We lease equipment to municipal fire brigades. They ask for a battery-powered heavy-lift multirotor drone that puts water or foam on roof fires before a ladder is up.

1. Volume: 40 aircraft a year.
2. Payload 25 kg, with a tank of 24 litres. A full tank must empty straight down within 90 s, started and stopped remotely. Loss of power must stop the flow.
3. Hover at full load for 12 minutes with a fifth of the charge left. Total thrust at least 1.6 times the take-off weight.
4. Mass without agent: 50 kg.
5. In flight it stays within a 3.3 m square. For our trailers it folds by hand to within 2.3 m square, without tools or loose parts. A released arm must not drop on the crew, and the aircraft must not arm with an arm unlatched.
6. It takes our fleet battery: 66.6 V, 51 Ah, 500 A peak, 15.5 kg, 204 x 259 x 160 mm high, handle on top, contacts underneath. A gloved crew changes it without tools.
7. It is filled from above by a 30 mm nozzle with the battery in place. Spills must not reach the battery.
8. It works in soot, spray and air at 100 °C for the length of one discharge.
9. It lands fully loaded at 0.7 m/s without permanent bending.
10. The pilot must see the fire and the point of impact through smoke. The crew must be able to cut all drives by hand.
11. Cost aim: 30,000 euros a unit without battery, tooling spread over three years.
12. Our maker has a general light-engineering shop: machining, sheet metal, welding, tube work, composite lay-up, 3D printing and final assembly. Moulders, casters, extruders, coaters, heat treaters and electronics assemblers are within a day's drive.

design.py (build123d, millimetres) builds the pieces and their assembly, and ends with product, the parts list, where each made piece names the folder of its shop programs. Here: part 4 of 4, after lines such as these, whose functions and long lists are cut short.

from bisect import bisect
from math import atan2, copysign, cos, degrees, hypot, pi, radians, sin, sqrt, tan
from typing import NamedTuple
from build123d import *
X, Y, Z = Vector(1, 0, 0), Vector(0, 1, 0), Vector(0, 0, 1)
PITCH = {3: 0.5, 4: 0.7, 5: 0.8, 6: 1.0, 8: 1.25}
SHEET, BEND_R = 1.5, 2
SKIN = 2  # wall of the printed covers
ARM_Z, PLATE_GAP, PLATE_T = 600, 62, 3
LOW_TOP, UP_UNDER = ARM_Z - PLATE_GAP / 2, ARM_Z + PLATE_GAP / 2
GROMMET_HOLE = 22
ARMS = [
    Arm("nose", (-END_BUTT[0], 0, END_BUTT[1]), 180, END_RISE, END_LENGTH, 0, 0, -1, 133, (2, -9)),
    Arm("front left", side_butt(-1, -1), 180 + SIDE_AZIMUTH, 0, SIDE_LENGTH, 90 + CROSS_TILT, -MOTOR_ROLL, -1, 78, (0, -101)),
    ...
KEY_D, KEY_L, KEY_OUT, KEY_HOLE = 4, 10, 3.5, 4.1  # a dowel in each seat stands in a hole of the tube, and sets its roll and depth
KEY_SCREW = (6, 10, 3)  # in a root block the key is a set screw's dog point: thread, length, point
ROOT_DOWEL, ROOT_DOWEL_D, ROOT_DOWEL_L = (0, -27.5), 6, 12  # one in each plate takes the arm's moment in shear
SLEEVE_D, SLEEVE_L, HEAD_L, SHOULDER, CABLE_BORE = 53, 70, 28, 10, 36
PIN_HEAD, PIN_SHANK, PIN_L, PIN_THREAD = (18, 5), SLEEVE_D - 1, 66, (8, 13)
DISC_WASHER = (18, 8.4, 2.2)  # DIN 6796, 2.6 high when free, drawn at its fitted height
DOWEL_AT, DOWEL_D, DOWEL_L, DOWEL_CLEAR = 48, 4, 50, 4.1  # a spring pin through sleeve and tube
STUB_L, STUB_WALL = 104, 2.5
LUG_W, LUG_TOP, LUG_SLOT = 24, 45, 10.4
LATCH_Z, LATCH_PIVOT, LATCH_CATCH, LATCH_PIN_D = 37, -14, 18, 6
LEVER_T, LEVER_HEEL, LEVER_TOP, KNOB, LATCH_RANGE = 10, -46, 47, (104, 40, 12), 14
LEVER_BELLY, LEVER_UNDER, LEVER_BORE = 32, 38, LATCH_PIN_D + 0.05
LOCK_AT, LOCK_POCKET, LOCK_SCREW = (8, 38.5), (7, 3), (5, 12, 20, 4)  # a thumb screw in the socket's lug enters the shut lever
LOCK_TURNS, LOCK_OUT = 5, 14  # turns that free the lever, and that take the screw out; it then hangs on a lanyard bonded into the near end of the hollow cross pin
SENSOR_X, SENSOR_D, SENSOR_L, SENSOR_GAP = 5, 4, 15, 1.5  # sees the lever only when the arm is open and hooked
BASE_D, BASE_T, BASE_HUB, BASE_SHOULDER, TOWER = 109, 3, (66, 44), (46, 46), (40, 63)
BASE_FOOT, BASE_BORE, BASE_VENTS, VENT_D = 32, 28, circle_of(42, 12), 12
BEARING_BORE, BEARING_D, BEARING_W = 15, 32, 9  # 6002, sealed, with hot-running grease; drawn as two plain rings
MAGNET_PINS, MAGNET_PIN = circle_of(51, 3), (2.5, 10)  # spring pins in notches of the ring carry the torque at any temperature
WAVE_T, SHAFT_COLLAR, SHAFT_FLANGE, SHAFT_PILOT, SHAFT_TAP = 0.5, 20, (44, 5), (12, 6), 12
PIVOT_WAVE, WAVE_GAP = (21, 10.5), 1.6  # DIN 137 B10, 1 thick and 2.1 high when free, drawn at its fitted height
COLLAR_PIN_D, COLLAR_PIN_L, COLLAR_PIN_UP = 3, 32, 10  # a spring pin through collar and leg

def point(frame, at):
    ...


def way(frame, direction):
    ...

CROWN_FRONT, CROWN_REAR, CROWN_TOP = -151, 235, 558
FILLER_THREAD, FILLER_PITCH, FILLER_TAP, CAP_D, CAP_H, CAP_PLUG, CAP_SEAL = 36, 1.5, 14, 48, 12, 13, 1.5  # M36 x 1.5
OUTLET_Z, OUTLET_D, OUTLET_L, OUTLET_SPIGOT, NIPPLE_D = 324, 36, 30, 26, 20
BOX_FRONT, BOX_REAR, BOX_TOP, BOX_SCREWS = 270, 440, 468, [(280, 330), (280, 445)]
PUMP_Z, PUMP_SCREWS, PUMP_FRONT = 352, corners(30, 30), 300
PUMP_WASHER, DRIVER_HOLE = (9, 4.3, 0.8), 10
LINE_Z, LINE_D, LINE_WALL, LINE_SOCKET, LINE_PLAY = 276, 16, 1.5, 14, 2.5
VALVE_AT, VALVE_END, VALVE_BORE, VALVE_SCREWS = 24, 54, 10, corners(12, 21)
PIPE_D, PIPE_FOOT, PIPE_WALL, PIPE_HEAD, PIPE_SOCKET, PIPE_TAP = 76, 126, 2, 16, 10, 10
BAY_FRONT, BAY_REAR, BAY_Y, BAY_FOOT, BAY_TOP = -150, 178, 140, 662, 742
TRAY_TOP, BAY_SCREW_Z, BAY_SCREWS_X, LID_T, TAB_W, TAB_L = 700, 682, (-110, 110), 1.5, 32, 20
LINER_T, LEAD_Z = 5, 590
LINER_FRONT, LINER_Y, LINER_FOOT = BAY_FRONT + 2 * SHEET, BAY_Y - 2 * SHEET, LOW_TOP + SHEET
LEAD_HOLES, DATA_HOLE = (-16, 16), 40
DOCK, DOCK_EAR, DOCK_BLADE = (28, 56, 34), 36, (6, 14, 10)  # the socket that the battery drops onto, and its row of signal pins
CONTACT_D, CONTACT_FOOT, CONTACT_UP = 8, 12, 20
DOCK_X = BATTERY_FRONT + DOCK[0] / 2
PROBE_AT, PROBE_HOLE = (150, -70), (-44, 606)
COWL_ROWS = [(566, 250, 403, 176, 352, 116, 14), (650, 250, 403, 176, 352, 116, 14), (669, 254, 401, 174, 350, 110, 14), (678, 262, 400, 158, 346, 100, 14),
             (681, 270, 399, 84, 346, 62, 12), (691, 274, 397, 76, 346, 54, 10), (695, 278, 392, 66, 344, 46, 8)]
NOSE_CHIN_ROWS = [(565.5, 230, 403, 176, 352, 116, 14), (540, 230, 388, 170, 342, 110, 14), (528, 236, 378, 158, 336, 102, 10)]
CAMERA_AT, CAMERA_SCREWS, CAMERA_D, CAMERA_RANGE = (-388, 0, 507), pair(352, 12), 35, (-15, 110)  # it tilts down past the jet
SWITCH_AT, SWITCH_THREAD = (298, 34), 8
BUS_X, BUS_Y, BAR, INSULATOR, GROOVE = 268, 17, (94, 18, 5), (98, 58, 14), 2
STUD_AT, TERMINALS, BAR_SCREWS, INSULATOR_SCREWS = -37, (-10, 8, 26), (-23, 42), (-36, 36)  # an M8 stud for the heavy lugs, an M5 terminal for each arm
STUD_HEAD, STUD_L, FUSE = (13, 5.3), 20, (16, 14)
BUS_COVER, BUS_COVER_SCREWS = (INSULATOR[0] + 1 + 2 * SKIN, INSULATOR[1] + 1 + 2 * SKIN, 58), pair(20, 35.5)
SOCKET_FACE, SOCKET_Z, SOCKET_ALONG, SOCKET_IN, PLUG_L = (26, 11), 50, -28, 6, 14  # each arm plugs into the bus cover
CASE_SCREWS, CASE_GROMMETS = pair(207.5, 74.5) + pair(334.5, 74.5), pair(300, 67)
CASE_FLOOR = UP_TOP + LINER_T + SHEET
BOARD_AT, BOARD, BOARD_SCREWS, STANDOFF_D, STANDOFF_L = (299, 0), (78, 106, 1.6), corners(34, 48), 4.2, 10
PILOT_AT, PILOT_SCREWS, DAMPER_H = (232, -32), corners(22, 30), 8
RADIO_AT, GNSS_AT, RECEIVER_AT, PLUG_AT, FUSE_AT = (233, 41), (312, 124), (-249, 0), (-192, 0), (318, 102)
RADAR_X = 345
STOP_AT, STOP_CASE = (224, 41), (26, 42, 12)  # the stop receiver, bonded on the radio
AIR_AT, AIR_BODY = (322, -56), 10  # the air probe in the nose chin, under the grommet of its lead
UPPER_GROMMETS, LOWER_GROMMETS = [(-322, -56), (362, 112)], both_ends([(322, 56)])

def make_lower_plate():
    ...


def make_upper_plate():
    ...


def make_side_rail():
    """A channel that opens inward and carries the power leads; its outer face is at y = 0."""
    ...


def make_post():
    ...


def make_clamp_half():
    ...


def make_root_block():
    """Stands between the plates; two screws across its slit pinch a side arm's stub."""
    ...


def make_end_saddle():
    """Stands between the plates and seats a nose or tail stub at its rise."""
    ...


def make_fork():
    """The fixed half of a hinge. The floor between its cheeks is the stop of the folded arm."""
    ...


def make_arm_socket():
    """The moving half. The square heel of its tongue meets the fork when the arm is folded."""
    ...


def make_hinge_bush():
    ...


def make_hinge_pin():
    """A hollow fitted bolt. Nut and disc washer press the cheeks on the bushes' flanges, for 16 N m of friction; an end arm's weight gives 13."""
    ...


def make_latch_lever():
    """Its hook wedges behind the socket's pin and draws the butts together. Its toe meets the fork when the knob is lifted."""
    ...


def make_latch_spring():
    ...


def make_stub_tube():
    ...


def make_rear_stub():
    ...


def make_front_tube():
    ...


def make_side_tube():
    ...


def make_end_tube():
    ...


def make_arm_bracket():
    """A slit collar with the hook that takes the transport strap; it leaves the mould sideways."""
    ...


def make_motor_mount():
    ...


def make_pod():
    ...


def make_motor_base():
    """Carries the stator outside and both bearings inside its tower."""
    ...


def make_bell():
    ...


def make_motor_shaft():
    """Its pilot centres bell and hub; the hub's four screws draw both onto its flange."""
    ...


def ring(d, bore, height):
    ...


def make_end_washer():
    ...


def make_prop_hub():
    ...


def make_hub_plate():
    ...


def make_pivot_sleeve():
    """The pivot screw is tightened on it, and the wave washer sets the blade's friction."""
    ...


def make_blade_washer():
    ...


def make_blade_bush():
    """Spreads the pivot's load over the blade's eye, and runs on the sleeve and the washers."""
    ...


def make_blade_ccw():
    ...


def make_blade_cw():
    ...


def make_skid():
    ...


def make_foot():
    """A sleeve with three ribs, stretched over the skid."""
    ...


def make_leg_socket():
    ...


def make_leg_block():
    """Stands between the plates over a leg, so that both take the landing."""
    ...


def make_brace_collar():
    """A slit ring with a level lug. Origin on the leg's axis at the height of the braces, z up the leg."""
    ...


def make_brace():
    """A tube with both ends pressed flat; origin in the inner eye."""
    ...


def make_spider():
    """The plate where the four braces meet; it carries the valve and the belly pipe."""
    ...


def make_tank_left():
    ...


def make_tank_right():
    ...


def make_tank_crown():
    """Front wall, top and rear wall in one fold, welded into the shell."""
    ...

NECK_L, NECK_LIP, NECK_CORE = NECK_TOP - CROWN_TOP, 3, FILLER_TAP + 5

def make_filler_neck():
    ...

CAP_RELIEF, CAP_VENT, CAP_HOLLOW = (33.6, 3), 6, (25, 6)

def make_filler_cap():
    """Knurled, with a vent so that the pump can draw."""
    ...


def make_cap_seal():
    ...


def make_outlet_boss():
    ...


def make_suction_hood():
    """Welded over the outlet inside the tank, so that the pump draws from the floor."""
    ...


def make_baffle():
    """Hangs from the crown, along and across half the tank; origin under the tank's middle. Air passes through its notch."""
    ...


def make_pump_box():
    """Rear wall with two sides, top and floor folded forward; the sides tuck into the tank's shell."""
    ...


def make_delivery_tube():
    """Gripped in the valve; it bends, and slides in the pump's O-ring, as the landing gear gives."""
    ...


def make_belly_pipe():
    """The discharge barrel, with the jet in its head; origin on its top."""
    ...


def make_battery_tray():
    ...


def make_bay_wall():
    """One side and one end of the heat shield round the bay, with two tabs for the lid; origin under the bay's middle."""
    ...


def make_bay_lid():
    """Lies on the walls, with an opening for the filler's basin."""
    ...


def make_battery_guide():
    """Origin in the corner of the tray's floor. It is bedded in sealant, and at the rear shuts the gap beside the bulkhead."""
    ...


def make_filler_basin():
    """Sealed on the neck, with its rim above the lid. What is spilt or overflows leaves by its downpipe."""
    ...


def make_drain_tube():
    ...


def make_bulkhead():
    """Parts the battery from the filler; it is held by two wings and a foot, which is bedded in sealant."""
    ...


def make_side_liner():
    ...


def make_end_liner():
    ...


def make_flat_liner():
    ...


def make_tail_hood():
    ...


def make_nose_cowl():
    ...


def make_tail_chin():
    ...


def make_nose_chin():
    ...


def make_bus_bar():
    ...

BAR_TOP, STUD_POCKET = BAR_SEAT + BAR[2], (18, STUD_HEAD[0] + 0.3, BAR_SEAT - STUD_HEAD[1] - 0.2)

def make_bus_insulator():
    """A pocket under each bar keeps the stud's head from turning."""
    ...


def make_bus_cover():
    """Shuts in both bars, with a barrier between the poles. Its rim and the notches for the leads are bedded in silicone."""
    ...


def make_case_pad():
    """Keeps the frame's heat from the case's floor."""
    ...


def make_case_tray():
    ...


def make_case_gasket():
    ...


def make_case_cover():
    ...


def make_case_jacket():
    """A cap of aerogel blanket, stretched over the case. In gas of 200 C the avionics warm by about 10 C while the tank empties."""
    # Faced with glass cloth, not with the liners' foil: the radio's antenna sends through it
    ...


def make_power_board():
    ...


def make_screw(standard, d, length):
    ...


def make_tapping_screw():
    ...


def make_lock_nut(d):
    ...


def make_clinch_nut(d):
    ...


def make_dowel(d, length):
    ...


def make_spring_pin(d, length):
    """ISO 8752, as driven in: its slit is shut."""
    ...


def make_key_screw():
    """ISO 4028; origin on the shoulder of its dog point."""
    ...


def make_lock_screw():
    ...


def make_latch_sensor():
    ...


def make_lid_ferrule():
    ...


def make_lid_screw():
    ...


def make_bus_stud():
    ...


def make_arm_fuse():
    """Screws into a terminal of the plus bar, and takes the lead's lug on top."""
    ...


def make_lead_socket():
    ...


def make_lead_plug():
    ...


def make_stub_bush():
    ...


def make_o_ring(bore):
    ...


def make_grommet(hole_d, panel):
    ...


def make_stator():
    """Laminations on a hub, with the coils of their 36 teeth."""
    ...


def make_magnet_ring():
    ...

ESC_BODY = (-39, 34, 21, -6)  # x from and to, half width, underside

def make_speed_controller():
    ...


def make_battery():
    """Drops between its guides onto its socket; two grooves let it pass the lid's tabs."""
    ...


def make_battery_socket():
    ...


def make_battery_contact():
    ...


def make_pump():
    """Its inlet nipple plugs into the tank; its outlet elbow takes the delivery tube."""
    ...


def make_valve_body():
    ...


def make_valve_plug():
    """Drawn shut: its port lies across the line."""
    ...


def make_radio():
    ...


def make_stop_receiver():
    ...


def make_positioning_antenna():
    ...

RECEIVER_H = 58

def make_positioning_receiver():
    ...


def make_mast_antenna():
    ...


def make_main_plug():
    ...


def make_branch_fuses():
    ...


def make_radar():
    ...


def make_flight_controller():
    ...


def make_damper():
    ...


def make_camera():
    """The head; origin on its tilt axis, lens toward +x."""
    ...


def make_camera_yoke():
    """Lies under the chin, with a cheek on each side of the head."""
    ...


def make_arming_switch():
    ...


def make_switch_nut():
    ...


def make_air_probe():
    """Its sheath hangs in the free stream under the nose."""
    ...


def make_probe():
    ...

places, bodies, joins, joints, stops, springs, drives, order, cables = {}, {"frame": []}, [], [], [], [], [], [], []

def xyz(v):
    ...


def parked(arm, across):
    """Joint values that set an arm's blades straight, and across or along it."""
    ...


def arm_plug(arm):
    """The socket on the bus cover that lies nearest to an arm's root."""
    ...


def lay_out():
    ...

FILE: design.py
# ================================================================ Wiring
# Rails
#   66.6 V (75.6 full), 150 A in hover, 460 A for seconds on a low pack: battery - its socket - main plug with the 400 A slow fuse - nose bus bars -
#     link leads, side by side in the left rail - tail bus bars. The heavy lugs lie under the M8 nuts
#   66.6 V, from the tail studs through the branch fuses: pump (10 A fuse), feeds A and B of the power board (3 A each)
#   feed A: 5 V A, 1 A, U3: flight controller input 1, and the receiver on a fuse of its own; 12 V avionics, 1 A, U2: radio, both radars
#   feed B: 5 V B, 1 A, U4: flight controller input 2; 12 V payload, 1 A, U1: valve, camera, latch sensors, stop receiver
#   each converter has its own fuse and surge clamp, so no one short takes both inputs of the flight controller
# Loads; each grey lead is a sheathed cable with cores for supply, return and signals, and ends in a keyed plug
#   each motor: an 80 A fuse on the nearer plus bar, a socket in the bus cover, two 10 AWG silicone leads (25 A in hover, 68 A peak), its speed controller
#     (80 A, 120 A peak) in the pod, and three 10 AWG phase leads (39 A in hover, 82 A peak); no brake and no encoder, the controller senses the windings.
#     The rotors don't alternate, so the flight controller's mixer is set from the place, tilt and hand of each
#   each latch sensor: through its arm's signal cable; the flight controller doesn't arm until all six see their levers
#   one cable from the power board to each bus cover, where it branches to the signal pins of the three sockets
#   pump: 4 A, with a speed signal                            valve: a transistor on the power board; it shuts without power
#   battery monitor: current, cell voltages and temperatures, by the socket's signal pins and the CAN bus; in flight it warns, and never cuts off
#   radars, camera, receiver, radio, stop receiver, temperature and air probes: their plugs on the power board, which passes the signals to the flight controller
#   positioning antenna: a coaxial lead to the receiver, which takes the heading from its two antennas and needs no compass
# Stop
#   the arming switch (shut is safe), the radio's stop output and the stop receiver each raise the STOP line. Transistors then short the six throttle lines, the pump's
#     and the valve's, whatever the flight controller does. A broken lead or a dead rail stops nothing in flight; the line is tested at power-up
#   the radio and the stop receiver each hold their stop output until the crew has left the rotors' ring
#   pulling the main plug breaks the plus lead, and cuts every drive
# Ring lugs, their boots, cable ties, the thumb screws' lanyards, the sealant in the grommets and the glass braid in the hinges are not drawn
PLUS, MINUS, SIGNAL = "red rubber", "black rubber", "grey rubber"
BOARD_Z = CASE_FLOOR - SHEET + STANDOFF_L + BOARD[2]
LOOP_Z = BOARD_Z + 26  # where the leads in the case run level
BOARD_PLUGS = {"feed A": (-34, -16), "feed B": (-34, 16), "pilot": (-20, -48), "motors": (0, -48), "pilot B": (18.5, -48), "radio": (-18, 48),
                "stop": (-26, 48), "air": (20, -39),
               "receiver": (-22, -39), "arming": (-12, -39), "probe": (-3, -39), "nose arms": (10, -39), "front radar": (-31.5, 39), "camera": (-21, 39),
               "pack": (-11, 39), "rear radar": (-1, 39), "valve": (8.5, 39), "pump": (16.5, 39), "tail arms": (28.5, 39)}


class Via(NamedTuple):
    """A point of a lead. With a heading, the lead passes through it that way; without, it rounds the corner."""
    at: Vector
    body: str = "frame"
    heading: Vector = None


def cable(d, finish, *route):
    """A lead along straight runs with bends of three diameters."""
    route = [p if isinstance(p, Via) else Via(Vector(p)) for p in route]
    runs = [b.at - a.at for a, b in zip(route, route[1:])]
    wants = [0, *(3.3 * d * tan(radians(a.get_angle(b)) / 2) * (p.heading is None) for p, a, b in zip(route[1:], runs, runs[1:])), 0]
    through = [(route[0].body, route[0].at, runs[0])]
    for k, (at, body, heading) in enumerate(route[1:-1], 1):
        back = wants[k] * min(1, *(0.97 * runs[i].length / max(wants[i] + wants[i + 1], 0.01) for i in (k - 1, k)))
        if back > 1:
            through += [(body, at - runs[k - 1].normalized() * back, runs[k - 1]), (body, at + runs[k].normalized() * back, runs[k])]
        else:
            through.append((body, at, runs[k] if heading is None else heading))
    through.append((route[-1].body, route[-1].at, runs[-1]))
    cables.append({"d": d, "finish": finish, "through": [[body, xyz(at), xyz(run.normalized())] for body, at, run in through]})


def stud(end, pole, z=25):
    return Vector(end * (BUS_X + STUD_AT), pole * BUS_Y, LOW_TOP + z)


def heavy_lug(end, pole, z=25):
    """Where a heavy lead leaves its lug, beside the stud's nut."""
    return stud(end, pole, z) - X * end * 7


def terminal(end, pole, k):
    return Vector(end * (BUS_X + TERMINALS[k]), pole * BUS_Y, LOW_TOP + BAR_TOP + 3 + FUSE[1] * (pole > 0))


COIL_START, COIL_PITCH, COIL_TURNS = 90, 80, 3  # 80 of slack, of which a folded hinge draws 45


def along_arm(arm, across, y, z):
    """From the arm's plug through the hinge and a loose coil in the tube, to the speed controller."""
    h, m, fold, plug = arm.hinge, arm.motor, f"{arm.name} fold", arm_plug(arm)
    turns = [h * Pos(COIL_START + COIL_PITCH * k / 4, 0, 0) * Rot(90 * k, 0, 0) for k in range(4 * COIL_TURNS + 1)]
    coil = [Via(point(t, (0, y, z)), fold, way(t, (COIL_PITCH / (2 * pi), -z, y))) for t in turns]
    before, after = (Via(point(h, (x, y, z)), fold, way(h, X)) for x in (COIL_START - 25, COIL_START + COIL_TURNS * COIL_PITCH + 25))
    mouth = [] if arm.rise else [point(h, (-SHOULDER - STUB_L - 10, y, z))]
    return [point(plug, (across, 0, SKIN + PLUG_L)), *mouth, point(h, (-30, y, z)), Via(point(h, (30, y, z)), fold), before, *coil, after,
            Via(point(m, (-70, y, 4)), fold, way(m, X)), Via(point(m, (ESC_BODY[0], y, 4)), fold)]


def through_grommet(at, slot):
    return Vector(at[0] + 3.4 * (slot % 3 - 1), at[1] + 3.4 * (slot // 3 - 1), 0)


def over_plug(plug, shift=0):
    start = Vector(BOARD_AT) + Vector(BOARD_PLUGS[plug]) + Y * shift
    return [start + Z * BOARD_Z, start + Z * LOOP_Z]

def from_board(plug, slot, z, shift=0):
    """Up from a plug on the power board, and down through the nearer grommet to a height between the plates."""
    g = through_grommet(CASE_GROMMETS[BOARD_PLUGS[plug][1] > 0], slot)
    return [*over_plug(plug, shift), g + Z * LOOP_Z, g + Z * z]


def along_rail(side, z, y=160):
    """Between the plates, from beside the tail's bus cover to the front of the bay."""
    return [(250, side * 44, z), (188, side * 44, z), (188, side * y, z), (-184, side * y, z)]


def to_nose(side, z, y=160, end_side=None):
    beside = 44 * (end_side or side)
    return [*along_rail(side, z, y), (-184, beside, z), (-250, beside, z)]


def lay_supply():
    contact_x, plug_x, plug_foot, (left, right), main_z = DOCK_X - CONTACT_D / 2, PLUG_AT[0], UP_UNDER - 2, LEAD_HOLES, 29
    cable(10, PLUS, (contact_x, left, LEAD_Z), (plug_x, -BUS_Y, LEAD_Z), (plug_x, -BUS_Y, plug_foot))
    cable(10, PLUS, (plug_x, BUS_Y, plug_foot), (plug_x, BUS_Y, LOW_TOP + main_z), heavy_lug(-1, 1, main_z))
    cable(10, MINUS, (contact_x, right, LEAD_Z), (BAY_FRONT - 14, right, LEAD_Z), (-202, -BUS_Y, LOW_TOP + main_z), heavy_lug(-1, -1, main_z))
    for pole, finish, x, y in ((1, PLUS, 183, -152), (-1, MINUS, 192, -161)):
        cable(9, finish, heavy_lug(-1, pole), (-x, pole * BUS_Y, 579), (-x, y, 581), (x + 3, y, 581), (x + 3, pole * BUS_Y, 579), heavy_lug(1, pole))

    def from_fuses(y):
        return Vector(FUSE_AT[0] - 10, FUSE_AT[1] + y, LOW_TOP + 12)

    def from_stud(pole, shift=0):
        return [stud(1, pole, 30) + X * shift, stud(1, pole, 30) + Vector(shift, pole * 34, 0)]

    cable(4, PLUS, *from_stud(1), (FUSE_AT[0] - 22, 56, LOW_TOP + 12), (FUSE_AT[0] - 22, FUSE_AT[1] - 12, LOW_TOP + 12), from_fuses(-12))
    for k, feed in enumerate(("feed A", "feed B")):
        start = Vector(FUSE_AT[0], FUSE_AT[1] + 12 * k - 6, LOW_TOP + 20)
        cable(3, PLUS, start, start + Z * 22, *([(330, 44, 604), (330, -44, 604)] if k == 0 else []), *from_board(feed, 3, 611, 2.5)[::-1])
        cable(3, MINUS, *from_stud(-1, 3 * k - 1.5), (330, -44, 596), *([(330, 44, 596)] if k else []), *from_board(feed, 6, 608, -2.5)[::-1])
    pump_top = Vector(PUMP_FRONT + 22, 0, PUMP_Z + 38)
    feeds = ([Vector(*FUSE_AT, LOW_TOP + 20) - Y * 15, Vector(*FUSE_AT, LOW_TOP + 40) - Y * 15], [*from_stud(-1), (326, -44, 600)])
    for pole, finish, feed in zip((1, -1), (PLUS, MINUS), feeds):
        cable(3, finish, *feed, *to_pump(4 + pole, 6 * pole), pump_top + Vector(0, 6 * pole, 30), pump_top + Y * 6 * pole)
    cable(3, SIGNAL, *from_board("pump", 2, 620), *to_pump(4, 0), pump_top + Z * 30, pump_top)


def to_pump(slot, y):
    g = through_grommet(LOWER_GROMMETS[1], slot)
    return [g + Z * 600, g + Z * 530, (260, y, 530), (260, y, 420)]


def lay_arm(arm):
    end, plug, fold = copysign(1, arm.butt[0]), arm_plug(arm), f"{arm.name} fold"
    for pole, finish in ((1, PLUS), (-1, MINUS)):
        k = 2 if arm.rise else int(arm.butt[1] * pole < 0)
        across = 6 * pole * (end if arm.rise else copysign(1, arm.butt[1]))
        cable(5.5, finish, terminal(end, pole, k), point(plug, (across, 0, -SKIN - SOCKET_IN)))
        cable(5.5, finish, *along_arm(arm, across, 7 * pole * (end if arm.rise else 1), -9))
    cable(3, SIGNAL, *along_arm(arm, 0, 0, -14))
    foot = LEVER_BELLY - SENSOR_GAP - SENSOR_L
    cable(2, SIGNAL, *(Via(point(arm.hinge, p), fold) for p in ((SENSOR_X, 0, foot), (SENSOR_X, 0, 8), (70, 0, 9), (110, 0, 0))),
          Via(point(arm.motor, (ESC_BODY[0], 0, 0)), fold))
    for x, y in BASE_VENTS[2:5]:
        y = max(y, 38.5)
        cable(5.5, MINUS, *(Via(point(arm.motor, p), fold) for p in ((x, ESC_BODY[2], 6), (x, y, 6), (x, y, BASE_SHOULDER[1] - 4))))


def lay_signals():
    for plug, y in (("pilot", 0), ("motors", -6), ("pilot B", -12)):
        cable(3, SIGNAL, *over_plug(plug), (PILOT_AT[0] + 19, PILOT_AT[1] + y, LOOP_Z))
    cable(3, SIGNAL, *over_plug("radio"), (RADIO_AT[0] + 16, RADIO_AT[1] + 16, LOOP_Z), (RADIO_AT[0] + 16, RADIO_AT[1] + 16, CASE_FLOOR + 20))
    start, level_z = over_plug("stop")[0], CASE_FLOOR + 26
    cable(2, SIGNAL, start, (start.X, start.Y, level_z), (STOP_AT[0] + STOP_CASE[0] / 2, start.Y, level_z))
    z = LOW_TOP + SOCKET_Z
    for end, route in ((1, [*from_board("tail arms", 5, 606), (250, 44, 606), (198, 44, 606)]), (-1, [*from_board("nose arms", 5, 606), *along_rail(-1, 606), (-184, -40, z)])):
        x = end * (BUS_X + SOCKET_ALONG)
        cable(3, SIGNAL, *route, (198 if end > 0 else -184, 0, z), (x, 0, z), (x, BUS_COVER[1] / 2 - SKIN - SOCKET_IN, z))
    y, z = PROBE_HOLE
    cable(2, SIGNAL, *from_board("probe", 4, z), (250, y, z), (162, y, z), (160, -115, 600), (PROBE_AT[0], -115, LINER_FOOT + 4), (PROBE_AT[0], PROBE_AT[1] - 16, LINER_FOOT + 2))
    cable(3, SIGNAL, *from_board("pack", 4, LEAD_Z), *along_rail(1, LEAD_Z), (-184, DATA_HOLE, LEAD_Z), (DOCK_X + 8, DATA_HOLE, LEAD_Z), (DOCK_X + 8, DOCK[1] / 2, LEAD_Z))

    def down(at, slot, z):
        g = through_grommet(at, slot)
        return [g + Z * 598, g + Z * z]

    def up(slot, z):
        g = through_grommet(UPPER_GROMMETS[0], slot)
        return [g + Z * z, g + Z * 652]

    nose_way, tail_way = LOWER_GROMMETS
    cable(3, SIGNAL, *from_board("front radar", 0, 594), *to_nose(1, 594), *down(nose_way, 3, 548), (-320, 12, 552), (7 - RADAR_X, 12, 552))
    cable(3, SIGNAL, *from_board("camera", 7, 598), *to_nose(1, 598), *down(nose_way, 5, 542), (-328, 0, 542), (-328, 0, CAMERA_AT[2] + 10),
          (-CAMERA_SCREWS[0][0] - 6, 0, CAMERA_AT[2] + 10))
    cable(2, SIGNAL, *from_board("air", 2, 602), *to_nose(-1, 602, end_side=1), *down(nose_way, 4, NOSE_CHIN_ROWS[-1][0] + AIR_BODY))
    cable(3, SIGNAL, *from_board("rear radar", 1, 620), *down(tail_way, 0, 548), (320, 12, 552), (RADAR_X - 7, 12, 552))
    cable(3, SIGNAL, *from_board("valve", 8, 620), *to_pump(7, 30), (275, 30, 340), (295, 13, 305), (295, 13, LINE_Z), (90, 13, LINE_Z), (70, 8, LINE_Z + 26),
          (VALVE_AT + 22, 8, LINE_Z + 26))
    cable(3, SIGNAL, *from_board("receiver", 0, 594), *to_nose(-1, 594), *up(3, 594), (-310, -10, 652), (RECEIVER_AT[0] - 31, -10, 652))
    cable(3, SIGNAL, *from_board("arming", 1, 598), *to_nose(-1, 598), *up(5, 598), (-SWITCH_AT[0], -SWITCH_AT[1], 656),
          (-SWITCH_AT[0], -SWITCH_AT[1], COWL_ROWS[-1][0] - 19))
    g = Vector(UPPER_GROMMETS[1])
    cable(3, SIGNAL, (GNSS_AT[0] + 25, GNSS_AT[1], 650), g + Z * 650, g + Z * 602, (335, 70, 602), *to_nose(1, 602, end_side=-1), *up(7, 602), (-310, 10, 652),
          (RECEIVER_AT[0] - 31, 10, 652))


def lay_cables():
    lay_supply()
    for arm in ARMS:
        lay_arm(arm)
    lay_signals()


PEAK_THRUST = 250  # newtons a rotor
RED, DARK, LINING = "#8a1f19 paint", "#2b0f0e paint", "light grey felt"
AL5052, AL6061, AL7075, STAINLESS = "aluminium 5052-H32", "aluminium 6061-T6", "aluminium 7075-T6", "stainless steel 303"
ALLOY_STEEL, NYLON, GLASS_NYLON, BLADE_NYLON = "alloy steel 42CrMo4", "PA12", "PA6-GF30 V0", "PA6-GF30"
MOTOR = "frameless outrunner motor 98 x 20, 36 slots and 42 magnets, 65 rpm/V, 75 V 4.5 kW"
SOCKET = "blind-mate battery socket 100 V 250 A, 500 A peak, two floating contacts and four signal pins"
CAMERA = "visible and thermal camera 12 V 4 W in a yoke with tilt servo"
PANEL_SCREW = "captive knurled panel screw M4, low profile"
VALVE = "motorised plug valve DN10 12 V 5 W, spring return, actuator and valve in one"


def copies(piece, shape):
    return [place * shape for place in places[piece]]


def made(folder, material, finish, **more):
    return {"folder": folder, "material": material, "finish": finish, **more}


def unit(name, grams, finish, **more):
    return {"bought": name, "grams": grams, "finish": finish, **more}


def thread(male, d, start, end, pitch=None):
    return {"male": male, "d": d, "pitch": pitch or PITCH[d], "from": list(start), "to": list(end)}


def each(joint, value):
    return {f"{arm.name} {joint}": value for arm in ARMS}


if __name__ == "__main__":
    tank = lay_out()
    assembly = Compound(children=[
        *copies("Lower plate", make_lower_plate()),  # Lower plate
        *copies("Upper plate", make_upper_plate()),  # Upper plate
        *copies("Side rail", make_side_rail()),  # Side rail
        *copies("Post", make_post()),  # Post
        *copies("Clamp half", make_clamp_half()),  # Clamp half
        *copies("Root block", make_root_block()),  # Root block
        *copies("End saddle", make_end_saddle()),  # End saddle
        *copies("Fork", make_fork()),  # Fork
        *copies("Arm socket", make_arm_socket()),  # Arm socket
        *copies("Hinge bush", make_hinge_bush()),  # Hinge bush
        *copies("Hinge pin", make_hinge_pin()),  # Hinge pin
        *copies("Latch lever", make_latch_lever()),  # Latch lever
        *copies("Latch spring", make_latch_spring()),  # Latch spring
        *copies("Stub tube", make_stub_tube()),  # Stub tube
        *copies("Rear stub", make_rear_stub()),  # Rear stub
        *copies("Front tube", make_front_tube()),  # Front tube
        *copies("Side tube", make_side_tube()),  # Side tube
        *copies("End tube", make_end_tube()),  # End tube
        *copies("Arm bracket", make_arm_bracket()),  # Arm bracket
        *copies("Motor mount", make_motor_mount()),  # Motor mount
        *copies("Pod", make_pod()),  # Pod
        *copies("Motor base", make_motor_base()),  # Motor base
        *copies("Bell", make_bell()),  # Bell
        *copies("Motor shaft", make_motor_shaft()),  # Motor shaft
        *copies("End washer", make_end_washer()),  # End washer
        *copies("Prop hub", make_prop_hub()),  # Prop hub
        *copies("Hub plate", make_hub_plate()),  # Hub plate
        *copies("Pivot sleeve", make_pivot_sleeve()),  # Pivot sleeve
        *copies("Blade washer", make_blade_washer()),  # Blade washer
        *copies("Blade bush", make_blade_bush()),  # Blade bush
        *copies("Blade CCW", make_blade_ccw()),  # Blade CCW
        *copies("Blade CW", make_blade_cw()),  # Blade CW
        *copies("Skid", make_skid()),  # Skid
        *copies("Foot", make_foot()),  # Foot
        *copies("Leg socket", make_leg_socket()),  # Leg socket
        *copies("Leg block", make_leg_block()),  # Leg block
        *copies("Brace collar", make_brace_collar()),  # Brace collar
        *copies("Brace", make_brace()),  # Brace
        *copies("Spider", make_spider()),  # Spider
        *copies("Tank left", make_tank_left()),  # Tank left
        *copies("Tank right", make_tank_right()),  # Tank right
        *copies("Tank crown", make_tank_crown()),  # Tank crown
        *copies("Suction hood", make_suction_hood()),  # Suction hood
        *copies("Baffle", make_baffle()),  # Baffle
        *copies("Filler neck", make_filler_neck()),  # Filler neck
        *copies("Filler cap", make_filler_cap()),  # Filler cap
        *copies("Cap seal", make_cap_seal()),  # Cap seal
        *copies("Filler basin", make_filler_basin()),  # Filler basin
        *copies("Drain tube", make_drain_tube()),  # Drain tube
        *copies("Outlet boss", make_outlet_boss()),  # Outlet boss
        *copies("Pump box", make_pump_box()),  # Pump box
        *copies("Delivery tube", make_delivery_tube()),  # Delivery tube
        *copies("Belly pipe", make_belly_pipe()),  # Belly pipe
        *copies("Battery tray", make_battery_tray()),  # Battery tray
        *copies("Bay wall", make_bay_wall()),  # Bay wall
        *copies("Bay lid", make_bay_lid()),  # Bay lid
        *copies("Bulkhead", make_bulkhead()),  # Bulkhead
        *copies("Battery guide", make_battery_guide()),  # Battery guide
        *copies("Side liner", make_side_liner()),  # Side liner
        *copies("End liner", make_end_liner()),  # End liner
        *copies("Flat liner", make_flat_liner()),  # Flat liner
        *copies("Tail hood", make_tail_hood()),  # Tail hood
        *copies("Nose cowl", make_nose_cowl()),  # Nose cowl
        *copies("Tail chin", make_tail_chin()),  # Tail chin
        *copies("Nose chin", make_nose_chin()),  # Nose chin
        *copies("Bus bar", make_bus_bar()),  # Bus bar
        *copies("Bus insulator", make_bus_insulator()),  # Bus insulator
        *copies("Bus cover", make_bus_cover()),  # Bus cover
        *copies("Case pad", make_case_pad()),  # Case pad
        *copies("Case tray", make_case_tray()),  # Case tray
        *copies("Case gasket", make_case_gasket()),  # Case gasket
        *copies("Case cover", make_case_cover()),  # Case cover
        *copies("Case jacket", make_case_jacket()),  # Case jacket
        *copies("Power board", make_power_board()),  # Power board
        *copies("Stator", make_stator()),  # Stator
        *copies("Magnet ring", make_magnet_ring()),  # Magnet ring
        *copies("Bearing outer ring", ring(BEARING_D, 20.5, BEARING_W)),  # Bearing outer ring
        *copies("Bearing inner ring", ring(20.4, BEARING_BORE, BEARING_W)),  # Bearing inner ring
        *copies("Wave washer", ring(20, BEARING_BORE + 0.3, WAVE_T)),  # Wave washer
        *copies("Speed controller", make_speed_controller()),  # Speed controller
        *copies("Battery", make_battery()),  # Battery
        *copies("Main plug", make_main_plug()),  # Main plug
        *copies("Battery socket", make_battery_socket()),  # Battery socket
        *copies("Battery contact", make_battery_contact()),  # Battery contact
        *copies("Branch fuses", make_branch_fuses()),  # Branch fuses
        *copies("Arm fuse", make_arm_fuse()),  # Arm fuse
        *copies("Lead socket", make_lead_socket()),  # Lead socket
        *copies("Lead plug", make_lead_plug()),  # Lead plug
        *copies("Flight controller", make_flight_controller()),  # Flight controller
        *copies("Damper", make_damper()),  # Damper
        *copies("Radio", make_radio()),  # Radio
        *copies("Stop receiver", make_stop_receiver()),  # Stop receiver
        *copies("Positioning antenna", make_positioning_antenna()),  # Positioning antenna
        *copies("Positioning receiver", make_positioning_receiver()),  # Positioning receiver
        *copies("Mast antenna", make_mast_antenna()),  # Mast antenna
        *copies("Radar", make_radar()),  # Radar
        *copies("Camera", make_camera()),  # Camera
        *copies("Camera yoke", make_camera_yoke()),  # Camera yoke
        *copies("Arming switch", make_arming_switch()),  # Arming switch
        *copies("Switch nut", make_switch_nut()),  # Switch nut
        *copies("Temperature probe", make_probe()),  # Temperature probe
        *copies("Air probe", make_air_probe()),  # Air probe
        *copies("Latch sensor", make_latch_sensor()),  # Latch sensor
        *copies("Pump", make_pump()),  # Pump
        *copies("Valve body", make_valve_body()),  # Valve body
        *copies("Valve plug", make_valve_plug()),  # Valve plug
        *copies("O-ring 16x2", make_o_ring(16)),  # O-ring 16x2
        *copies("O-ring 12x2", make_o_ring(12)),  # O-ring 12x2
        *copies("Plate grommet", make_grommet(GROMMET_HOLE, PLATE_T)),  # Plate grommet
        *copies("Tray grommet", make_grommet(16, SHEET)),  # Tray grommet
        *copies("Case grommet", make_grommet(GROMMET_HOLE, SHEET)),  # Case grommet
        *copies("Standoff", ring(STANDOFF_D, 3, STANDOFF_L)),  # Standoff
        *copies("Case spacer", ring(7, 3.2, LINER_T)),  # Case spacer
        *copies("Clinch nut M3", make_clinch_nut(3)),  # Clinch nut M3
        *copies("Clinch nut M4", make_clinch_nut(4)),  # Clinch nut M4
        *copies("Clinch nut M5", make_clinch_nut(5)),  # Clinch nut M5
        *copies("Lock nut M4", make_lock_nut(4)),  # Lock nut M4
        *copies("Lock nut M5", make_lock_nut(5)),  # Lock nut M5
        *copies("Latch pin", make_dowel(LATCH_PIN_D, LUG_W)),  # Latch pin
        *copies("Root dowel", make_dowel(ROOT_DOWEL_D, ROOT_DOWEL_L)),  # Root dowel
        *copies("Key dowel", make_dowel(KEY_D, KEY_L)),  # Key dowel
        *copies("Key screw", make_key_screw()),  # Key screw
        *copies("Lock screw", make_lock_screw()),  # Lock screw
        *copies("Cross pin", make_spring_pin(DOWEL_D, DOWEL_L)),  # Cross pin
        *copies("Collar pin", make_spring_pin(COLLAR_PIN_D, COLLAR_PIN_L)),  # Collar pin
        *copies("Magnet pin", make_spring_pin(*MAGNET_PIN)),  # Magnet pin
        *copies("Pivot wave washer", ring(*PIVOT_WAVE, WAVE_GAP)),  # Pivot wave washer
        *copies("Washer M4", ring(*PUMP_WASHER)),  # Washer M4
        *copies("Stub bush", make_stub_bush()),  # Stub bush
        *copies("Lock nut M8", make_lock_nut(8)),  # Lock nut M8
        *copies("Washer M8", ring(*DISC_WASHER)),  # Washer M8
        *copies("Tapping screw", make_tapping_screw()),  # Tapping screw
        *copies("Terminal screw", make_screw("ISO7380", 5, 8)),  # Terminal screw
        *copies("Bus stud", make_bus_stud()),  # Bus stud
        *copies("Lid ferrule", make_lid_ferrule()),  # Lid ferrule
        *copies("Lid screw", make_lid_screw()),  # Lid screw
        *copies("Cap screw M3x6", make_screw("ISO4762", 3, 6)),  # Cap screw M3x6
        *copies("Cap screw M3x16", make_screw("ISO4762", 3, 16)),  # Cap screw M3x16
        *copies("Cap screw M4x12", make_screw("ISO4762", 4, 12)),  # Cap screw M4x12
        *copies("Cap screw M4x16", make_screw("ISO4762", 4, 16)),  # Cap screw M4x16
        *copies("Cap screw M4x20", make_screw("ISO4762", 4, 20)),  # Cap screw M4x20
        *copies("Cap screw M5x16", make_screw("ISO4762", 5, 16)),  # Cap screw M5x16
        *copies("Cap screw M5x30", make_screw("ISO4762", 5, 30)),  # Cap screw M5x30
        *copies("Cap screw M5x45", make_screw("ISO4762", 5, 45)),  # Cap screw M5x45
        *copies("Cap screw M5x80", make_screw("ISO4762", 5, 80)),  # Cap screw M5x80
        *copies("Cap screw M6x12", make_screw("ISO4762", 6, 12)),  # Cap screw M6x12
        *copies("Cap screw M6x16", make_screw("ISO4762", 6, 16)),  # Cap screw M6x16
        *copies("Button screw M3x6", make_screw("ISO7380", 3, 6)),  # Button screw M3x6
        *copies("Button screw M3x10", make_screw("ISO7380", 3, 10)),  # Button screw M3x10
        *copies("Button screw M3x12", make_screw("ISO7380", 3, 12)),  # Button screw M3x12
        *copies("Button screw M4x6", make_screw("ISO7380", 4, 6)),  # Button screw M4x6
        *copies("Button screw M4x8", make_screw("ISO7380", 4, 8)),  # Button screw M4x8
        *copies("Button screw M4x10", make_screw("ISO7380", 4, 10)),  # Button screw M4x10
        *copies("Button screw M4x12", make_screw("ISO7380", 4, 12)),  # Button screw M4x12
        *copies("Button screw M5x8", make_screw("ISO7380", 5, 8)),  # Button screw M5x8
        *copies("Button screw M5x10", make_screw("ISO7380", 5, 10)),  # Button screw M5x10
        *copies("Button screw M5x12", make_screw("ISO7380", 5, 12)),  # Button screw M5x12
        *copies("Countersunk screw M6x30", make_screw("ISO10642", 6, 30)),  # Countersunk screw M6x30
    ])

    product = {
        "name": "Heat-resistant firefighting hexacopter",
        "yearly": 40,
        "pieces": {
            "Lower plate": made("lower_plate", AL7075, RED),
            "Upper plate": made("upper_plate", AL7075, RED),
            "Side rail": made("side_rail", AL5052, RED),
            "Post": made("post", AL6061, RED),
            "Clamp half": made("clamp_half", AL6061, RED),
            "Root block": made("root_block", AL6061, RED),
            "End saddle": made("end_saddle", AL6061, RED),
            "Fork": made("fork", AL7075, RED),
            "Arm socket": made("arm_socket", AL7075, RED),
            "Hinge bush": made("hinge_bush", "phosphor bronze", "bronze"),
            "Hinge pin": made("hinge_pin", ALLOY_STEEL, "blackened steel", threads=[thread(True, PIN_THREAD[0], (0, 0, PIN_L), (0, 0, PIN_L - PIN_THREAD[1]))]),
            "Latch lever": made("latch_lever", AL7075, RED),
            "Latch spring": made("latch_spring", "stainless steel 304", "stainless steel"),
            "Stub tube": made("stub_tube", AL6061, RED),
            "Rear stub": made("rear_stub", AL6061, RED),
            "Front tube": made("front_tube", AL6061, RED),
            "Side tube": made("side_tube", AL6061, RED),
            "End tube": made("end_tube", AL6061, RED),
            "Arm bracket": made("arm_bracket", GLASS_NYLON, RED),
            "Motor mount": made("motor_mount", AL6061, RED),
            "Pod": made("pod", GLASS_NYLON, RED),
            "Motor base": made("motor_base", AL6061, DARK),
            "Bell": made("bell", AL6061, RED),
            "Motor shaft": made("motor_shaft", STAINLESS, "stainless steel"),
            "End washer": made("end_washer", STAINLESS, "stainless steel"),
            "Prop hub": made("prop_hub", AL7075, RED),
            "Hub plate": made("hub_plate", AL7075, RED),
            "Pivot sleeve": made("pivot_sleeve", STAINLESS, "stainless steel"),
            "Blade washer": made("blade_washer", "PTFE", "dark grey plastic"),
            "Blade bush": made("blade_bush", AL7075, "dark grey aluminium"),
            "Blade CCW": made("blade_ccw", BLADE_NYLON, RED),
            "Blade CW": made("blade_cw", BLADE_NYLON, RED),
            "Skid": made("skid", AL6061, RED),
            "Foot": made("foot", "silicone", "#5e1c1a rubber"),
            "Leg socket": made("leg_socket", AL6061, RED),
            "Leg block": made("leg_block", AL6061, RED),
            "Brace collar": made("brace_collar", AL6061, RED),
            "Brace": made("brace", "aluminium 6061-T4", RED),
            "Spider": made("spider", AL6061, DARK),
            "Tank left": made("tank_left", AL5052, RED),
            "Tank right": made("tank_right", AL5052, RED),
            "Tank crown": made("tank_crown", AL5052, RED),
            "Suction hood": made("suction_hood", AL6061, "aluminium"),
            "Baffle": made("baffle", AL5052, "aluminium"),
            "Filler neck": made("filler_neck", AL6061, RED, threads=[thread(False, FILLER_THREAD, (0, 0, NECK_L), (0, 0, NECK_L - FILLER_TAP), FILLER_PITCH)]),
            "Filler cap": made("filler_cap", AL6061, "black aluminium", threads=[thread(True, FILLER_THREAD, (0, 0, -CAP_RELIEF[1]), (0, 0, -CAP_PLUG), FILLER_PITCH)]),
            "Cap seal": made("cap_seal", "rubber EPDM", "black rubber"),
            "Filler basin": made("filler_basin", NYLON, DARK),
            "Drain tube": made("drain_tube", AL6061, RED),
            "Outlet boss": made("outlet_boss", AL6061, RED),
            "Pump box": made("pump_box", AL5052, RED),
            "Delivery tube": made("delivery_tube", "PTFE", "#8a1f19 plastic"),
            "Belly pipe": made("belly_pipe", AL6061, RED),
            "Battery tray": made("battery_tray", AL5052, DARK),
            "Bay wall": made("bay_wall", AL5052, RED),
            "Bay lid": made("bay_lid", AL5052, DARK),
            "Bulkhead": made("bulkhead", AL5052, "aluminium"),
            "Battery guide": made("battery_guide", NYLON, "light grey plastic"),
            "Side liner": made("side_liner", "felt", LINING),  # all liners are aerogel blanket
            "End liner": made("end_liner", "felt", LINING),
            "Flat liner": made("flat_liner", "felt", LINING),
            "Tail hood": made("tail_hood", NYLON, RED),
            "Nose cowl": made("nose_cowl", NYLON, RED),
            "Tail chin": made("tail_chin", NYLON, RED),
            "Nose chin": made("nose_chin", NYLON, RED),
            "Bus bar": made("bus_bar", "copper", "tin"),
            "Bus insulator": made("bus_insulator", "phenolic laminate", "brown plastic"),
            "Bus cover": made("bus_cover", NYLON, RED),
            "Case pad": made("case_pad", "felt", LINING),
            "Case tray": made("case_tray", AL5052, "aluminium"),
            "Case gasket": made("case_gasket", "rubber EPDM", "black rubber"),
            "Case cover": made("case_cover", NYLON, DARK),
            "Case jacket": made("case_jacket", "felt", LINING),
            "Power board": made("power_board", "FR4", "green plastic"),
            "Stator": unit(MOTOR, 750, "copper"),
            "Magnet ring": unit(MOTOR, 175, "steel"),
            "Bearing outer ring": {"bought": "BEARING 6002"},
            "Bearing inner ring": {"bought": "BEARING 6002"},
            "Wave washer": unit("wave spring washer 15 x 20, free height 1.5", 0.4, "steel"),
            "Speed controller": unit("potted speed controller 18S 80 A, 120 A peak, with heat sink", 170, "black plastic"),
            "Battery": unit("lithium battery pack 18S 66.6 V 51 Ah, 500 A peak, with handle and CAN monitor board", 15500, "dark grey plastic"),
            "Main plug": unit("anti-spark main plug 100 V, 500 A peak, with 400 A slow fuse, in its socket", 300, RED),
            "Battery socket": unit(SOCKET, 75, "black plastic"),
            "Battery contact": unit(SOCKET, 18, "copper", material="copper"),
            "Branch fuses": unit("three-way fuse holder 125 V DC, fuses 10 A, 3 A and 3 A", 35, "black plastic"),
            "Arm fuse": unit("stud fuse 80 A 100 V DC, M5 male and female", 11, "black plastic",
                             threads=[thread(True, 5, (0, 0, 0), (0, 0, -BAR[2] - 1)), thread(False, 5, (0, 0, FUSE[1]), (0, 0, FUSE[1] - 9))]),
            "Lead socket": unit("sealed keyed socket 100 V 70 A, two power and four signal contacts", 9, "black plastic"),
            "Lead plug": unit("sealed keyed plug 100 V 70 A, two power and four signal contacts", 9, "black plastic"),
            "Flight controller": unit("flight controller 5 V 3 W, two supply inputs", 110, "dark grey plastic"),
            "Damper": unit("rubber damper 9 x 8, M3 male and female", 2, "black rubber",
                           threads=[thread(True, 3, (0, 0, 0), (0, 0, -5)), thread(False, 3, (0, 0, DAMPER_H), (0, 0, DAMPER_H - 5))]),
            "Radio": unit("control and video radio 12 V 4 W, with a stop output", 90, "black plastic"),
            "Stop receiver": unit("stop receiver 868 MHz 12 V 0.5 W, with a hand-held transmitter", 30, "black plastic"),
            "Positioning antenna": unit("active satellite positioning antenna", 50, "black plastic"),
            "Positioning receiver": unit("RTK positioning and heading receiver for two antennas, 5 V 2 W", 190, "#2a1412 plastic",
                                         threads=[thread(False, 6, (0, 0, RECEIVER_H), (0, 0, RECEIVER_H - 8))]),
            "Mast antenna": unit("helical mast antenna 19 x 104", 30, RED, threads=[thread(True, 6, (0, 0, 0), (0, 0, -6))]),
            "Radar": unit("obstacle radar 12 V 1.5 W", 70, "black plastic"),
            "Camera": unit(CAMERA, 45, "black plastic"),
            "Camera yoke": unit(CAMERA, 45, "black plastic"),
            "Arming switch": unit("sealed latching push switch 24 V 1 A, M8 x 0.75", 6, "black plastic",
                                  threads=[thread(True, SWITCH_THREAD, (0, 0, 0), (0, 0, -14), 0.75)]),
            "Switch nut": {"bought": "ISO4035 M8x0.75"},
            "Temperature probe": unit("NTC probe 10k in a ring lug", 2, "steel"),
            "Air probe": unit("gas temperature probe, 4 mm sheath, M8 x 0.75", 10, "stainless steel",
                              threads=[thread(True, SWITCH_THREAD, (0, 0, 0), (0, 0, -AIR_BODY), 0.75)]),
            "Latch sensor": unit("inductive proximity switch 4 x 15, 10 to 30 V, 2.5 mm on aluminium", 2, "stainless steel"),
            "Pump": unit("brushless diaphragm pump 75 V 250 W, 20 l/min at 4 bar, with bypass valve", 1300, "black plastic",
                         threads=[thread(False, 4, (BOX_REAR - SHEET, y, PUMP_Z + z), (BOX_REAR - SHEET - 10, y, PUMP_Z + z)) for y, z in PUMP_SCREWS]),
            "Valve body": unit(VALVE, 190, "black plastic"),
            "Valve plug": unit(VALVE, 40, "stainless steel"),
            "O-ring 16x2": {"bought": "ORING 16x2"},
            "O-ring 12x2": {"bought": "ORING 12x2"},
            "Plate grommet": unit("open grommet 22 x 3", 2, "black rubber", material="silicone"),
            "Tray grommet": unit("open grommet 16 x 1.5", 1, "black rubber", material="silicone"),
            "Case grommet": unit("open grommet 22 x 1.5", 2, "black rubber", material="silicone"),
            "Standoff": {"bought": "STANDOFF M3x10"},
            "Case spacer": unit("nylon spacer 3.2 x 7 x 5", 0.2, "white plastic", material="PA6"),
            "Clinch nut M3": {"bought": "CLINCH M3"},
            "Clinch nut M4": {"bought": "CLINCH M4"},
            "Clinch nut M5": {"bought": "CLINCH M5"},
            "Lock nut M4": {"bought": "ISO10511 M4"},
            "Lock nut M5": {"bought": "ISO7040 M5"},
            "Latch pin": {"bought": "ISO2338 6x24"},
            "Root dowel": {"bought": "ISO2338 6x12"},
            "Key dowel": {"bought": "ISO2338 4x10"},
            "Key screw": unit("set screw M6 x 10 with dog point, ISO 4028", 1.3, "stainless steel", material="stainless steel 304",
                              threads=[thread(True, KEY_SCREW[0], (0, 0, KEY_SCREW[1] - KEY_SCREW[2]), (0, 0, 0))]),
            "Lock screw": unit("knurled thumb screw M5 x 12, DIN 653, with nylon patch and 70 mm wire lanyard", 13, RED, material="stainless steel 303",
                               threads=[thread(True, LOCK_SCREW[0], (0, 0, 0), (0, 0, -LOCK_SCREW[1]))]),
            "Cross pin": unit("slotted spring pin 4 x 50, ISO 8752", 3, "stainless steel", material="stainless spring steel 301"),
            "Collar pin": unit("slotted spring pin 3 x 32, ISO 8752", 1.1, "stainless steel", material="stainless spring steel 301"),
            "Magnet pin": unit("slotted spring pin 2.5 x 10, ISO 8752", 0.2, "stainless steel", material="stainless spring steel 301"),
            "Pivot wave washer": unit("wave spring washer 10.5 x 21 x 1, DIN 137 B, free height 2.1", 2, "stainless steel", material="stainless spring steel 301"),
            "Washer M4": {"bought": "ISO7089 M4"},
            "Stub bush": unit("open grommet for a 40 mm tube end", 5, "black rubber", material="silicone"),
            "Lock nut M8": {"bought": "ISO7040 M8"},
            "Washer M8": unit("conical spring washer 8.4 x 18 x 2, DIN 6796, free height 2.6", 3, "stainless steel", material="stainless spring steel 301"),
            "Tapping screw": {"bought": "TAPPING 2.9x9.5"},
            "Terminal screw": {"bought": "ISO7380 M5x8", "finish": "stainless steel"},
            "Bus stud": {"bought": "ISO4017 M8x20", "finish": "stainless steel"},
            "Lid ferrule": unit(PANEL_SCREW, 0.6, DARK, material="stainless steel 303"),
            "Lid screw": unit(PANEL_SCREW, 6.5, DARK, material="stainless steel 303", threads=[thread(True, 4, (0, 0, -LID_T), (0, 0, -5.5))]),
            "Cap screw M3x6": {"bought": "ISO4762 M3x6", "finish": RED},
            "Cap screw M3x16": {"bought": "ISO4762 M3x16", "finish": RED},
            "Cap screw M4x12": {"bought": "ISO4762 M4x12", "finish": RED},
            "Cap screw M4x16": {"bought": "ISO4762 M4x16", "finish": RED},
            "Cap screw M4x20": {"bought": "ISO4762 M4x20", "finish": RED},
            "Cap screw M5x16": {"bought": "ISO4762 M5x16", "finish": RED},
            "Cap screw M5x30": {"bought": "ISO4762 M5x30", "finish": RED},
            "Cap screw M5x45": {"bought": "ISO4762 M5x45", "finish": RED},
            "Cap screw M5x80": {"bought": "ISO4762 M5x80", "finish": RED},
            "Cap screw M6x12": {"bought": "ISO4762 M6x12", "finish": RED},
            "Cap screw M6x16": {"bought": "ISO4762 M6x16", "finish": RED},
            "Button screw M3x6": {"bought": "ISO7380 M3x6", "finish": RED},
            "Button screw M3x10": {"bought": "ISO7380 M3x10", "finish": RED},
            "Button screw M3x12": {"bought": "ISO7380 M3x12", "finish": RED},
            "Button screw M4x6": {"bought": "ISO7380 M4x6", "finish": RED},
            "Button screw M4x8": {"bought": "ISO7380 M4x8", "finish": RED},
            "Button screw M4x10": {"bought": "ISO7380 M4x10", "finish": RED},
            "Button screw M4x12": {"bought": "ISO7380 M4x12", "finish": RED},
            "Button screw M5x8": {"bought": "ISO7380 M5x8", "finish": RED},
            "Button screw M5x10": {"bought": "ISO7380 M5x10", "finish": RED},
            "Button screw M5x12": {"bought": "ISO7380 M5x12", "finish": RED},
            "Countersunk screw M6x30": {"bought": "ISO10642 M6x30", "finish": RED},
        },
        "bodies": bodies,
        "joins": joins,
        "joints": joints,
        "stops": stops,
        "springs": springs,
        "drives": drives,
        "cables": cables,
        "order": order,
        "balances": True,  # it flies
        "tools": [{"on": tank[0], "at": [50, 0, 430], "payload_kg": 25}],
        "carries": [{"on": list(tank), "newtons": 245}],
        "show": [
            {"move": {**{k: v for arm in ARMS for k, v in parked(arm, bool(arm.rise)).items()}, **each("lock", 360 * LOCK_TURNS)}, "seconds": 0.6},
            {"move": each("latch", LATCH_RANGE), "seconds": 0.2},
            {"move": {f"{arm.name} fold": 50 if arm.rise else 22 for arm in ARMS}, "seconds": 0.8},
            {"move": each("fold", 0), "seconds": 0.8},
            {"move": each("latch", 0), "seconds": 0.2},
            {"move": each("lock", 0), "seconds": 0.3},
            {"move": {**each("rotor", 720), "camera": 90}, "seconds": 1.3, "steady": True},
            {"move": {**each("rotor", 2880), "valve": 90}, "seconds": 2, "steady": True},
        ],
        "spec": {"grams": 50000, "volts": 66.6,
                 "loads": [{"on": f"Motor base-{k}", "newtons": PEAK_THRUST, "way": xyz(way(arm.motor, Z)), "at": xyz(point(arm.motor, Z * BASE_FOOT))}
                           for k, arm in enumerate(ARMS, 1)],
                 "flows": [{"of": "water", "bar": 4, "in": [CROWN_REAR - 10, 0, OUTLET_Z], "out": [0, 0, PIPE_FOOT + 5], "open": {"valve": 90}, "shut": {"valve": 0},
                            "bore": 4}]},
    }
